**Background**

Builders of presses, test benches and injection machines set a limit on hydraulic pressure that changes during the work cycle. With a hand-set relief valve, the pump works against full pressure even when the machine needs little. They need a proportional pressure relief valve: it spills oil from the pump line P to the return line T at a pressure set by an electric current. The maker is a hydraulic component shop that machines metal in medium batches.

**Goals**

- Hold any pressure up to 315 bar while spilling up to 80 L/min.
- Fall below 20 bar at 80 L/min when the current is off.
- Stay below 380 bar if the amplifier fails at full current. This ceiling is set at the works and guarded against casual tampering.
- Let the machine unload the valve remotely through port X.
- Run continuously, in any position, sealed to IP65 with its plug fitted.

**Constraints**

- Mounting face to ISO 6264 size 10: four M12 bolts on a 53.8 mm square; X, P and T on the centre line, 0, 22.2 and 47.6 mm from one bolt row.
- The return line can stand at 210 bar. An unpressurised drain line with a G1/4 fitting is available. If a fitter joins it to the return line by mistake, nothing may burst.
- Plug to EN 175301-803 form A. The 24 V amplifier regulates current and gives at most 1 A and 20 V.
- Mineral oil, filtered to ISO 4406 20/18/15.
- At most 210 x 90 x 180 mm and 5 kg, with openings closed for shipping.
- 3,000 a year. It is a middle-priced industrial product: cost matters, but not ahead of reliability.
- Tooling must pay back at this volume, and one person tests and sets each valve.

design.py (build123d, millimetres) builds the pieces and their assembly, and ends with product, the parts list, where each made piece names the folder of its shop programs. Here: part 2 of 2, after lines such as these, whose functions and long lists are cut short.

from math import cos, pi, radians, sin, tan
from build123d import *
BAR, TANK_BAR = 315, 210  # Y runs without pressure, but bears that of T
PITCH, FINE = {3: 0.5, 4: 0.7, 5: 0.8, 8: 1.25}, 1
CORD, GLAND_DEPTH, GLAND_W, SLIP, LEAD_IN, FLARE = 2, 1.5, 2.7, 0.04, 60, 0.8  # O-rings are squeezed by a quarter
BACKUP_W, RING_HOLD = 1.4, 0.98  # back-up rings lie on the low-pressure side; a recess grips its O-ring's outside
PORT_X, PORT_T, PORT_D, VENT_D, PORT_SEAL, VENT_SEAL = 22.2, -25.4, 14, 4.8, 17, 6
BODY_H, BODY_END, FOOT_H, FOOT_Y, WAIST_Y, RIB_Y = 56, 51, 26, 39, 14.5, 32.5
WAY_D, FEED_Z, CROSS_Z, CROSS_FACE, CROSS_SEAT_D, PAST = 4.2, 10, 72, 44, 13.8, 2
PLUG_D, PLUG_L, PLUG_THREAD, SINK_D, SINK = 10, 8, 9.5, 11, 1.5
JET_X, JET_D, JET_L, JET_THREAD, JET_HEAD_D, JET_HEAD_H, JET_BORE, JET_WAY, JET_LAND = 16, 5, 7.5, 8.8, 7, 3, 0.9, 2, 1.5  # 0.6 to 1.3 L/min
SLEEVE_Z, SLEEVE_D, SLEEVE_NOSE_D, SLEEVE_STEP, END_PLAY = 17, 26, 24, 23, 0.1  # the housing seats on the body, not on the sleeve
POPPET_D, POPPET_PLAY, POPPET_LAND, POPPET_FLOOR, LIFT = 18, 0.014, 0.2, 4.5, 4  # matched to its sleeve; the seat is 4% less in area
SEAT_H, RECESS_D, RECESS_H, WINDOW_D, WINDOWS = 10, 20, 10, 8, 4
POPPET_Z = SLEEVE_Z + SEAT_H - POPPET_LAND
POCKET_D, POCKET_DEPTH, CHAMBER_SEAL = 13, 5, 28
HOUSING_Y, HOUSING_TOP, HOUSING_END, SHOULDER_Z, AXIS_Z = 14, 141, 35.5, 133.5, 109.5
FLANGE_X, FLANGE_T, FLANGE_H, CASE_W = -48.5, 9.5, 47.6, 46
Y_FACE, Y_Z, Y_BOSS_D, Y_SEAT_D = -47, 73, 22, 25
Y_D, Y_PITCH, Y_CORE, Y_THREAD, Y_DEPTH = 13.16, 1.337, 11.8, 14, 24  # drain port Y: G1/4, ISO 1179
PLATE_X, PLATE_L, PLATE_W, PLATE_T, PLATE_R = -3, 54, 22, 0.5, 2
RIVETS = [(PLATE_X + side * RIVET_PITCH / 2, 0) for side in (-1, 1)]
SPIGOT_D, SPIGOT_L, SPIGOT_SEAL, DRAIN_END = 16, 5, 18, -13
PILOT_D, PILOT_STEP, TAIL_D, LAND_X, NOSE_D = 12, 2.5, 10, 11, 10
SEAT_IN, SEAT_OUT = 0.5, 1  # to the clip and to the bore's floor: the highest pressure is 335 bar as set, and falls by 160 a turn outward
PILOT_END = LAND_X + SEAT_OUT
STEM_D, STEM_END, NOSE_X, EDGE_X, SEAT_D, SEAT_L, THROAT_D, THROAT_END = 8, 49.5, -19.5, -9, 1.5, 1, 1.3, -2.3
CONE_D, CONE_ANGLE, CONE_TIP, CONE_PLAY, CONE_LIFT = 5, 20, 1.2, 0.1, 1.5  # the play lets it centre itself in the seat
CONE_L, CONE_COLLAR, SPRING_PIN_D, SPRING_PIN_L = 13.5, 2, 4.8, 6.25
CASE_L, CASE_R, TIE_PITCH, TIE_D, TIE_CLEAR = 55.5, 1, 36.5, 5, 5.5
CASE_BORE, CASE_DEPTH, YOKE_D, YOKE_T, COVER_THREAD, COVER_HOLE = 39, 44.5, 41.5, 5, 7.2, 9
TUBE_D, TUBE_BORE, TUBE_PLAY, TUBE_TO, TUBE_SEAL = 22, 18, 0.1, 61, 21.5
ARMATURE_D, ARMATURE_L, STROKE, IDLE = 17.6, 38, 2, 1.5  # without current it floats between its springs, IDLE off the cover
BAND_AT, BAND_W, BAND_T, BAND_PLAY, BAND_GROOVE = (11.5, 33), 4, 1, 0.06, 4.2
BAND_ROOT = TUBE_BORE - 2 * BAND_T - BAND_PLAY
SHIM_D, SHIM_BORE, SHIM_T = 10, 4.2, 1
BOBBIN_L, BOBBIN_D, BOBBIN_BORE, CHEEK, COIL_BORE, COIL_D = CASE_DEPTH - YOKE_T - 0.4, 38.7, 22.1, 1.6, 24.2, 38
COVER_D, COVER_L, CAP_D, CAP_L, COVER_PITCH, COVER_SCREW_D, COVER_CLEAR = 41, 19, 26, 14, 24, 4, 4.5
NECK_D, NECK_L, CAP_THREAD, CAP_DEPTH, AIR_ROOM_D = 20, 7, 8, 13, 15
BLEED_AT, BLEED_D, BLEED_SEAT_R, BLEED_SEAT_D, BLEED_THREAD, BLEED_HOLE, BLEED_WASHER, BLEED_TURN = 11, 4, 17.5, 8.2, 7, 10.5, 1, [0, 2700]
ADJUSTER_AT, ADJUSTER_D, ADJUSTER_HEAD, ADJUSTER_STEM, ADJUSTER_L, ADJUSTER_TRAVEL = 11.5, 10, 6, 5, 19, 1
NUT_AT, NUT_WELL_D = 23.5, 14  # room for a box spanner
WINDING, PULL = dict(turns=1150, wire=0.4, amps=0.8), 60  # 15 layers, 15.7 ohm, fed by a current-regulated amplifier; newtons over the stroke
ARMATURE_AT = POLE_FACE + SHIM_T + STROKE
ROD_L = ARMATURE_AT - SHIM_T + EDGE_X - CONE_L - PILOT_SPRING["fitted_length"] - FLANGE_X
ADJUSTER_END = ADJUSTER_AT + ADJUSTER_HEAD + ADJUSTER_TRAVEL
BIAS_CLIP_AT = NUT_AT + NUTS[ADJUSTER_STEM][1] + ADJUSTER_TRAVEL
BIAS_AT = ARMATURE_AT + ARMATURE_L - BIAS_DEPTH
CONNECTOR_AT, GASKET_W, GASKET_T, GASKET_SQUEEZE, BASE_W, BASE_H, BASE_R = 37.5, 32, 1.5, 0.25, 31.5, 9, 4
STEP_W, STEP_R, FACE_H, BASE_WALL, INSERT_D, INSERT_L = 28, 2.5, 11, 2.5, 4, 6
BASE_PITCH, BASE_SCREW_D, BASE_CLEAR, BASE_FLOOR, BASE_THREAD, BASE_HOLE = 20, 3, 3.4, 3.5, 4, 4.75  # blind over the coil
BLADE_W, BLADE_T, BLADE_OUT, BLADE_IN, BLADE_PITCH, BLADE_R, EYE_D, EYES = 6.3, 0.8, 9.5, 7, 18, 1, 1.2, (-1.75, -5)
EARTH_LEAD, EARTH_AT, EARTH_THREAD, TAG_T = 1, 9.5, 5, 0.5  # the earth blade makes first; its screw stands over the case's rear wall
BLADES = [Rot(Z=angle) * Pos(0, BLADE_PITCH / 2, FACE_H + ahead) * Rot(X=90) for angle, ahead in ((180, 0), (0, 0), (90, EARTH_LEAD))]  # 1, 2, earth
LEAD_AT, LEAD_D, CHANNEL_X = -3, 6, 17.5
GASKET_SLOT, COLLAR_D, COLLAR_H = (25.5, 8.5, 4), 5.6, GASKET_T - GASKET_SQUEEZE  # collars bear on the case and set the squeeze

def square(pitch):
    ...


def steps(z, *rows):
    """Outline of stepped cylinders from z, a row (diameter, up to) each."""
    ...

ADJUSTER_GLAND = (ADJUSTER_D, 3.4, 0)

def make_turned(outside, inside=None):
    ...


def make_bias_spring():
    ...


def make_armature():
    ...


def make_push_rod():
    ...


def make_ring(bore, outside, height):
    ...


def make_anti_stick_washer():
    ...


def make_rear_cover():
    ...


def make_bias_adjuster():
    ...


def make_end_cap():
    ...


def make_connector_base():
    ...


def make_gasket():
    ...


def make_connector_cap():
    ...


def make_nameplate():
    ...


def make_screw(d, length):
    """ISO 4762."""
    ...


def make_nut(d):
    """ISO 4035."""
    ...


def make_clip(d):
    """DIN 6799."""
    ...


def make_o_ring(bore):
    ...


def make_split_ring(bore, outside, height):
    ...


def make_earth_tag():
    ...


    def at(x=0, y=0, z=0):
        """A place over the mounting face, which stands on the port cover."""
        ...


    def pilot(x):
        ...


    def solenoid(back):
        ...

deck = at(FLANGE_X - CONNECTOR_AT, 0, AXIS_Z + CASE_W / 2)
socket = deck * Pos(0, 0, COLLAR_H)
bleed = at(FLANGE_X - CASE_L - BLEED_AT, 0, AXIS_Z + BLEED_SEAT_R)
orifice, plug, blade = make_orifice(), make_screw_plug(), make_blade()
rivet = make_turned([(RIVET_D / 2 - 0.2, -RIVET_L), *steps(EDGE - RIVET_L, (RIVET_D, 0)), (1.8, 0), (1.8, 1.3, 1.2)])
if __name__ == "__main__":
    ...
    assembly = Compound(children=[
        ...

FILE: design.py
        *[solenoid(CASE_L) * Pos(x, y) * make_screw(TIE_D, 65) for x, y in square(TIE_PITCH)],  # Solenoid screw
        solenoid(ARMATURE_AT) * make_armature(),  # Armature-1
        *[solenoid(ARMATURE_AT + z - BAND_W / 2) * make_split_ring(BAND_ROOT, TUBE_BORE - BAND_PLAY, BAND_W) for z in BAND_AT],  # Guide ring
        solenoid(ARMATURE_AT - SHIM_T) * make_anti_stick_washer(),  # Anti stick washer-1
        solenoid(ARMATURE_AT - SHIM_T) * make_push_rod(),  # Push rod-1
        solenoid(BIAS_AT) * make_bias_spring(),  # Bias spring-1
        solenoid(CASE_L) * make_rear_cover(),  # Rear cover-1
        solenoid(CASE_L + GLAND_W / 2) * make_o_ring(TUBE_SEAL),  # Tube seal-1
        *[solenoid(CASE_L + COVER_L) * Pos(x, y) * make_screw(COVER_SCREW_D, 25) for x, y in square(COVER_PITCH)],  # Cover screw
        solenoid(CASE_L + ADJUSTER_AT) * make_bias_adjuster(),  # Bias adjuster-1
        solenoid(CASE_L + ADJUSTER_AT + ADJUSTER_GLAND[1]) * make_o_ring(ADJUSTER_D - 2 * GLAND_DEPTH),  # Stem seal-2
        solenoid(CASE_L + NUT_AT) * make_nut(ADJUSTER_STEM),  # Bias lock nut-1
        solenoid(CASE_L + BIAS_CLIP_AT) * make_clip(ADJUSTER_STEM),  # Bias stop clip-1
        solenoid(CASE_L + COVER_L) * make_end_cap(),  # End cap-1
        bleed * make_ring(4.2, 8, BLEED_WASHER),  # Sealing washer-1
        bleed * Pos(0, 0, BLEED_WASHER) * make_screw(BLEED_D, 6),  # Bleed screw-1
        deck * Pos(-EARTH_AT, 0) * make_earth_tag(),  # Earth tag-1
        deck * Pos(-EARTH_AT, 0, TAG_T) * make_screw(BASE_SCREW_D, 4),  # Earth screw-1
        deck * Pos(-LEAD_AT, 0) * make_turned(steps(-3.2, (LEAD_D + 0.4, 0), (LEAD_D + 2, 0.8)), steps(-3.2, (LEAD_D - 1.5, 0.8))),  # Grommet-1
        deck * make_gasket(),  # Gasket-1
        socket * make_connector_base(),  # Connector base-1
        *[socket * place * blade for place in BLADES],  # Contact blade
        socket * Pos(0, 0, FACE_H) * make_turned(steps(-INSERT_L, (INSERT_D, 0)), steps(-INSERT_L, (BASE_SCREW_D, 0))),  # Centre insert-1
        *[socket * Pos(x, y, BASE_FLOOR) * make_screw(BASE_SCREW_D, 8) for x, y in square(BASE_PITCH)],  # Connector screw
        socket * Pos(0, 0, BASE_H) * make_connector_cap(),  # Connector cap-1
        at(PLATE_X, 0, HOUSING_TOP) * make_nameplate(),  # Nameplate-1
        *[at(x, y, HOUSING_TOP + PLATE_T) * rivet for x, y in RIVETS],  # Drive rivet
    ])

    def made(folder, material, finish, *threads):
        return {"folder": folder, "material": material, "finish": finish, **({"threads": list(threads)} if threads else {})}

    def bought(name, finish="zinc steel", **more):
        return {"bought": name, "finish": finish, **more}

    def o_ring(bore):
        return bought(f"O-ring {bore:g} x {CORD}, NBR 90 Shore A", "black rubber", material="rubber NBR")

    def backup_ring(d):
        return bought(f"back-up ring, PTFE, scarf cut, {d} x {d - 2 * GLAND_DEPTH:g} x {BACKUP_W}", "white plastic", material="PTFE", flexible=True)

    def thread(male, d, pitch, start, end):
        start, end = ([0, 0, p] if isinstance(p, (int, float)) else p for p in (start, end))
        return {"male": male, "d": d, "pitch": pitch, "from": start, "to": end}

    def jet_thread(z):
        return thread(False, JET_D, PITCH[JET_D], [JET_X, 0, z], [JET_X - JET_THREAD, 0, z])

    def copies(name, count):
        return [f"{name}-{k + 1}" for k in range(count)]

    def put(names, way=None, travel=30):
        return {"put": [names] if isinstance(names, str) else names, **({"from": way, "travel": travel} if way else {})}

    def point(place, *offset):
        return list((place * Pos(*offset)).position)

    def lead(colour, *points):
        return {"d": 1, "finish": f"{colour} plastic", "through": [["frame", point(deck, *p), way] for p, way in points]}

    above, below, right, left = [0, 0, 1], [0, 0, -1], [1, 0, 0], [-1, 0, 0]
    blue, phosphate, soft_steel, case_steel = "#2444c4 paint", "#857a80 steel", "mild steel S235", "case-hardening steel 16MnCr5"
    eye_y, eye_z, coil_z = (BLADE_PITCH - BLADE_T) / 2, COLLAR_H + FACE_H + EYES[1], (COIL_D - CASE_W) / 2
    seat_turn, bias_turn = [-360 * SEAT_IN / FINE, 360 * SEAT_OUT / FINE], 360 * ADJUSTER_TRAVEL / PITCH[ADJUSTER_STEM]

    product = {
        "name": "Proportional pressure relief valve, size 10",
        "yearly": 3000,
        "part_of": "hydraulic power unit",
        "pieces": {
            "Main body": made("main_body", "cast iron GJL-300", blue, jet_thread(FEED_Z)),
            "Pilot housing": made("pilot_housing", "cast iron GJL-300", blue, jet_thread(CROSS_Z),
                                  thread(False, JET_D, PITCH[JET_D], BODY_H + POCKET_DEPTH, BODY_H + POCKET_DEPTH + JET_THREAD),
                                  thread(False, STEM_D, FINE, [HOUSING_END, 0, AXIS_Z], [PILOT_END, 0, AXIS_Z])),
            "Sleeve": made("sleeve", case_steel, "steel"),
            "Main poppet": made("main_poppet", case_steel, "steel"),
            "Main spring": made("main_spring", "spring steel", "steel"),
            "Orifice": made("orifice", "brass C360", "brass", thread(True, JET_D, PITCH[JET_D], 0, JET_L)),  # screwed in with thread locker, which is left out
            "Pilot seat": made("pilot_seat", case_steel, "steel", thread(True, STEM_D, FINE, LAND_X, STEM_END)),
            "Pilot cone": made("pilot_cone", "bearing steel 100Cr6", "steel"),
            "Pilot spring": made("pilot_spring", "spring steel", "steel"),
            "Adjuster cap": made("adjuster_cap", "LDPE", "black plastic"),
            "Solenoid case": made("solenoid_case", soft_steel, "#5c504e steel"),
            "Pole core": made("pole_core", soft_steel, "steel"),
            "Gap ring": made("gap_ring", "stainless steel 304", "stainless steel"),
            "Pole tube": made("pole_tube", soft_steel, "steel"),
            "Armature": made("armature", "free-cutting steel 11SMnPb30", "steel"),
            "Push rod": made("push_rod", "stainless steel 303", "stainless steel"),
            "Anti stick washer": made("anti_stick_washer", "brass C260", "brass"),
            "Bobbin": made("bobbin", "PA6-GF30 V0", "black plastic"),
            "Coil": made("coil", "copper winding", "copper"),
            "Coil wrap": made("coil_wrap", "insulation winding", "yellow plastic"),
            "Bias spring": made("bias_spring", "spring steel", "steel"),
            "Bias adjuster": made("bias_adjuster", "free-cutting steel 11SMnPb30", "steel", thread(True, ADJUSTER_STEM, PITCH[ADJUSTER_STEM], ADJUSTER_HEAD, ADJUSTER_L)),
            "Rear cover": made("rear_cover", "free-cutting steel 11SMnPb30", phosphate, thread(True, NECK_D, FINE, COVER_L, COVER_L + NECK_L),
                               thread(False, ADJUSTER_STEM, PITCH[ADJUSTER_STEM], ADJUSTER_END, NUT_AT)),
            "End cap": made("end_cap", "free-cutting steel 11SMnPb30", phosphate, thread(False, NECK_D, FINE, 0, CAP_THREAD)),
            "Connector base": made("connector_base", "PA6-GF30 V0", "black plastic"),
            "Contact blade": made("blade", "brass C260", "tin"),
            "Gasket": made("gasket", "silicone", "#d8605c rubber"),
            "Connector cap": made("connector_cap", "LDPE", "white plastic"),
            "Port cover": made("port_cover", "HDPE", "black plastic"),
            "Nameplate": made("nameplate", "aluminium 1050-H14", "#7c6c72 aluminium"),
            "Housing screw": bought("ISO4762 M8x45"),
            "Solenoid screw": bought("ISO4762 M5x65"),
            "Cover screw": bought("ISO4762 M4x25", "#ddd2a0 steel"),
            "Bleed screw": bought("ISO4762 M4x6"),
            "Connector screw": bought("ISO4762 M3x8"),
            "Earth screw": bought("ISO4762 M3x4"),
            "Seat lock nut": bought("ISO4035 M8x1"),
            "Bias lock nut": bought("ISO4035 M5"),
            "Seat stop clip": bought("DIN6799 6", "blackened steel"),
            "Bias stop clip": bought("DIN6799 3.2", "blackened steel"),
            "Locating pin": bought("slotted spring pin ISO 8752 6 x 12", "blackened steel", material="spring steel", grams=1.7),
            "Centre insert": bought("INSERT M3x6", "brass"),
            "Drive rivet": bought("round head grooved pin ISO 8746 2 x 5", material="steel", grams=0.2),
            "Screw plug": bought("taper plug DIN 906 M10x1 with thread sealant", material="steel", grams=4, threads=[thread(True, PLUG_D, FINE, 0, -PLUG_L)]),
            "Sealing washer": bought("copper sealing washer DIN 7603 A 4 x 8 x 1", "copper", material="copper", grams=0.3),
            "Grommet": bought("sleeve grommet for a 6 mm hole", "black rubber", material="rubber NBR", grams=0.1),
            "Drain plug": bought("push-in finned plug for a G1/4 port, LDPE", "red plastic", material="LDPE", grams=2),  # its fins grip the thread; drawn plain
            "Earth tag": bought("toothed solder tag M3", "brass", material="brass", grams=0.1),  # its teeth lock the screw; drawn plain
            "Guide ring": bought("split guide ring, bronze-filled PTFE, 18 x 16 x 4", "brown plastic", material="PTFE", grams=0.6, flexible=True),
            "Port seal": o_ring(PORT_SEAL),
            "Pilot way seal": o_ring(VENT_SEAL),
            "Lower sleeve seal": o_ring(SLEEVE_NOSE_D - 2 * GLAND_DEPTH),
            "Upper sleeve seal": o_ring(SLEEVE_D - 2 * GLAND_DEPTH),
            "Chamber seal": o_ring(CHAMBER_SEAL),
            "Seat seal": o_ring(PILOT_D - 2 * GLAND_DEPTH),
            "Flange seal": o_ring(SPIGOT_SEAL),
            "Tube seal": o_ring(TUBE_SEAL),
            "Stem seal": o_ring(TAIL_D - 2 * GLAND_DEPTH),
            "Lower backup ring": backup_ring(SLEEVE_NOSE_D),
            "Upper backup ring": backup_ring(SLEEVE_D),
            "Seat backup ring": backup_ring(PILOT_D),
            "Stem backup ring": backup_ring(TAIL_D),
        },
        "bodies": {"frame": ["Main body-1"], "poppet": ["Main poppet-1"], "cone": ["Pilot cone-1"],
                   "armature": ["Armature-1", "Push rod-1", "Anti stick washer-1", *copies("Guide ring", 2)],
                   "seat": ["Pilot seat-1", "Seat seal-1", "Stem seal-1", "Seat backup ring-1", "Stem backup ring-1", "Seat stop clip-1", "Adjuster cap-1"],
                   "adjuster": ["Bias adjuster-1", "Stem seal-2", "Bias stop clip-1"], "bleed screw": ["Bleed screw-1"]},
        "joins": [["Gap ring-1", "Pole core-1", "weld"], ["Gap ring-1", "Pole tube-1", "weld"],  # by laser, along the cones and right through the wall
                  ["Push rod-1", "Armature-1", "press"], ["Grommet-1", "Solenoid case-1", "press"],
                  ["Locating pin-1", "Main body-1", "press"],  # 6.5 across when free; drawn as sprung into its hole
                  ["Centre insert-1", "Connector base-1", "press"],  # knurled and set in hot; drawn plain
                  ["Connector cap-1", "Connector base-1", "press"], ["Port cover-1", "Main body-1", "press"],  # pulled off by hand before use
                  ["Adjuster cap-1", "Pilot seat-1", "press"],  # pulled off by hand to reach the stem's slot; it carries no torque
                  ["Drain plug-1", "Pilot housing-1", "press"],  # pulled out by hand before use; not screwed, so that pilot oil can push it out
                  ["Coil-1", "Bobbin-1", "glue"], ["Coil wrap-1", "Coil-1", "glue"], ["Bobbin-1", "Solenoid case-1", "glue"],
                  *[[name, "Pilot housing-1", "press"] for name in copies("Drive rivet", 2)],  # the ridges of their grooves grip; drawn plain
                  *[["Connector base-1", name, "overmould"] for name in copies("Contact blade", 3)]],
        "joints": [{"name": "main stage", "type": "slide", "on": "frame", "moves": "poppet", "at": point(at(z=BODY_H - SEAT_H)), "axis": above, "range": [0, LIFT], "holds_by": "load"},
                   {"name": "pilot stage", "type": "slide", "on": "seat", "moves": "cone", "at": point(pilot(NOSE_X)), "axis": left, "range": [0, CONE_LIFT], "after": {"armature": -STROKE}, "holds_by": "load"},
                   {"name": "armature", "type": "slide", "on": "frame", "moves": "armature", "at": point(solenoid(CASE_DEPTH)), "axis": left, "range": [-STROKE, IDLE]},
                   # the two settings are turned with caps off and lock nuts slack; screwing in raises the pressure
                   {"name": "highest pressure", "type": "screw", "on": "frame", "moves": "seat", "at": point(pilot(HOUSING_END - STEM_D)), "axis": right, "pitch": FINE,
                    "range": seat_turn, "holds_by": ["Seat lock nut-1", "Pilot seat-1"]},
                   {"name": "lowest pressure", "type": "screw", "on": "frame", "moves": "adjuster", "at": point(solenoid(CASE_L + NUT_AT)), "axis": left,
                    "pitch": PITCH[ADJUSTER_STEM], "range": [-bias_turn, bias_turn], "holds_by": ["Bias lock nut-1", "Bias adjuster-1"]},
                   {"name": "bleed", "type": "screw", "on": "frame", "moves": "bleed screw", "at": point(bleed), "axis": above, "pitch": PITCH[BLEED_D],
                    "range": BLEED_TURN, "comes_out": True, "holds_by": ["Sealing washer-1", "Bleed screw-1"]}],
        "stops": [{"joint": "main stage", "at": 0, "between": ["Main poppet-1", "Sleeve-1"]},
                  {"joint": "main stage", "at": LIFT, "between": ["Main poppet-1", "Pilot housing-1"]},
                  {"joint": "pilot stage", "at": 0, "between": ["Pilot cone-1", "Pilot seat-1"]},
                  {"joint": "pilot stage", "at": CONE_LIFT, "between": ["Pilot cone-1", "Push rod-1"]},
                  {"joint": "highest pressure", "at": seat_turn[0], "between": ["Seat stop clip-1", "Seat lock nut-1"]},
                  {"joint": "highest pressure", "at": seat_turn[1], "between": ["Pilot seat-1", "Pilot housing-1"]},
                  {"joint": "lowest pressure", "at": -bias_turn, "between": ["Bias stop clip-1", "Bias lock nut-1"]},
                  {"joint": "lowest pressure", "at": bias_turn, "between": ["Bias adjuster-1", "Rear cover-1"]},
                  {"joint": "bleed", "at": 0, "between": ["Bleed screw-1", "Sealing washer-1"]},
                  {"joint": "armature", "at": -STROKE, "between": ["Anti stick washer-1", "Pole core-1"]},
                  {"joint": "armature", "at": IDLE, "between": ["Armature-1", "Rear cover-1"]}],
        "springs": [{"copy": "Main spring-1", "from": ["poppet", point(at(z=POPPET_Z + POPPET_FLOOR))], "to": ["frame", point(at(z=BODY_H + POCKET_DEPTH))]},
                    {"copy": "Pilot spring-1", "from": ["cone", point(pilot(EDGE_X - CONE_L))], "to": ["armature", point(solenoid(ARMATURE_AT - SHIM_T - ROD_L))]},
                    {"copy": "Bias spring-1", "from": ["armature", point(solenoid(BIAS_AT))], "to": ["adjuster", point(solenoid(CASE_L + ADJUSTER_AT))]}],
        "cables": [*[lead("red", ((-LEAD_AT, side, coil_z), above), ((-LEAD_AT, side * 1.5, 1), [0, side, 1]), ((0, side * eye_y, eye_z), [0, side, 1])) for side in (-1, 1)],
                   lead("green", ((5 - EARTH_AT, 0, TAG_T), above), ((-eye_y, 0, eye_z + EARTH_LEAD), left))],
        "fills": [{"in": "Solenoid case-1", "of": "potting", "litres": 0.002}],  # poured through the grommet, once the pole has shut the coil room
        "order": [
            {"group": "pole", "steps": [put("Pole core-1"), put("Gap ring-1", left), put("Pole tube-1", left)]},
            {"group": "coil", "steps": [put("Bobbin-1"), {"put": ["Coil-1"], "in_place": "wound"}, {"put": ["Coil wrap-1"], "in_place": "wound"}]},
            {"group": "plunger", "steps": [put("Armature-1"), put("Anti stick washer-1", right), put("Push rod-1", right), put("Guide ring-1", right, 60), put("Guide ring-2", left)]},
            {"group": "adjuster", "steps": [put("Bias adjuster-1"), put("Stem seal-2", right)]},
            {"group": "cover", "steps": [put("Rear cover-1"), put("@adjuster", right, 40), put("Bias lock nut-1", left), put("Bias stop clip-1", below), put("Tube seal-1", right),
                                         put("Sealing washer-1", above), put("Bleed screw-1", above)]},
            {"group": "connector", "steps": [put(copies("Contact blade", 3)), put("Connector base-1", above), put("Centre insert-1", above)]},
            {"group": "solenoid", "steps": [put("Solenoid case-1"), put("@coil", right, 70), put("@pole", right, 70), put("@plunger", left, 90), put("Bias spring-1", left),
                                            put("@cover", left), put(copies("Cover screw", 4), left), put("Earth tag-1", above), put("Earth screw-1", above),
                                            put("Grommet-1", above), put("Gasket-1", above), put("@connector", above), put(copies("Connector screw", 4), above)]},
            {"group": "cartridge", "steps": [put("Sleeve-1"), put("Lower backup ring-1", below), put("Lower sleeve seal-1", below),
                                             put("Upper backup ring-1", above), put("Upper sleeve seal-1", above), put("Main poppet-1", above, 40)]},
            {"group": "seat", "steps": [put("Pilot seat-1"), put("Seat seal-1", left), put("Seat backup ring-1", left),
                                        put("Stem seal-1", right, 50), put("Stem backup ring-1", right, 50), put("Pilot cone-1", left)]},
            {"group": "pilot", "steps": [put("Pilot housing-1"), put("Screw plug-3", below), put("Orifice-2", right, 45), put("Screw plug-2", right), put("Orifice-3", below),
                                         put("@seat", left, 100), put("Seat lock nut-1", right), put("Seat stop clip-1", above), put(["Chamber seal-1", "Pilot way seal-2"], below)]},
            put("Main body-1"), put("Locating pin-1", below), put("Orifice-1", right, 50), put("Screw plug-1", right),
            put("@cartridge", above, 50), put("Main spring-1", above), put("@pilot", above), put(copies("Housing screw", 4), above, 60),
            put("Pilot spring-1", left, 40), put("Flange seal-1", left), put("@solenoid", left), put(copies("Solenoid screw", 4), left, 75),
            put("End cap-1", left), put("Adjuster cap-1", right), put("Nameplate-1", above), put(copies("Drive rivet", 2), above),
            put("Connector cap-1", above), put("Drain plug-1", left), put([*copies("Port seal", 2), "Pilot way seal-1"], below), put("Port cover-1", below),
        ],
        "show": [{"move": {joint: to}, "seconds": 1} for joint, to in
                 (("armature", -STROKE), ("pilot stage", CONE_LIFT), ("main stage", LIFT), ("pilot stage", 0), ("main stage", 0), ("armature", 0))],
        "spec": {
            "size": [188, 78, 163], "grams": 4450, "volts": 24, "watts": 10, "ip": 65,  # 24 V at the amplifier, 12.5 to 18 at the coil; IP65 with its plug on
            "mates": [["Main body-1", "ISO 6264 size 10 valve"],
                      ["Pilot housing-1", "G1/4 port", point(at(Y_FACE, 0, Y_Z)), left],
                      ["Connector base-1", "coil A", point(socket, 0, 0, FACE_H), above]],
            "work": [{"drive": "armature", "by": "motor", "out": "armature", "travel": STROKE, "newtons": round(BAR / 10 * pi / 4 * SEAT_D ** 2), "rated": PULL}],
            "loads": [{"in": "Main body-1", "bar": BAR}, {"in": "Pilot housing-1", "bar": BAR}, {"in": "Sleeve-1", "bar": BAR}, {"joint": "pilot stage", "newtons": 90},
                      {"in": "Gap ring-1", "bar": TANK_BAR}, {"in": "Rear cover-1", "bar": TANK_BAR}],
            "flows": [{"of": "mineral oil", "bar": BAR, "in": point(at(z=4)), "out": point(at(PORT_T, 0, 4)), "open": {"main stage": LIFT}, "shut": {"main stage": 0}, "bore": 10},
                      {"of": "mineral oil", "bar": BAR, "in": point(at(z=4)), "out": point(at(Y_FACE + Y_THREAD, 0, Y_Z)), "open": {"pilot stage": CONE_LIFT}, "shut": {"pilot stage": 0}, "bore": 1}],
        },
    }
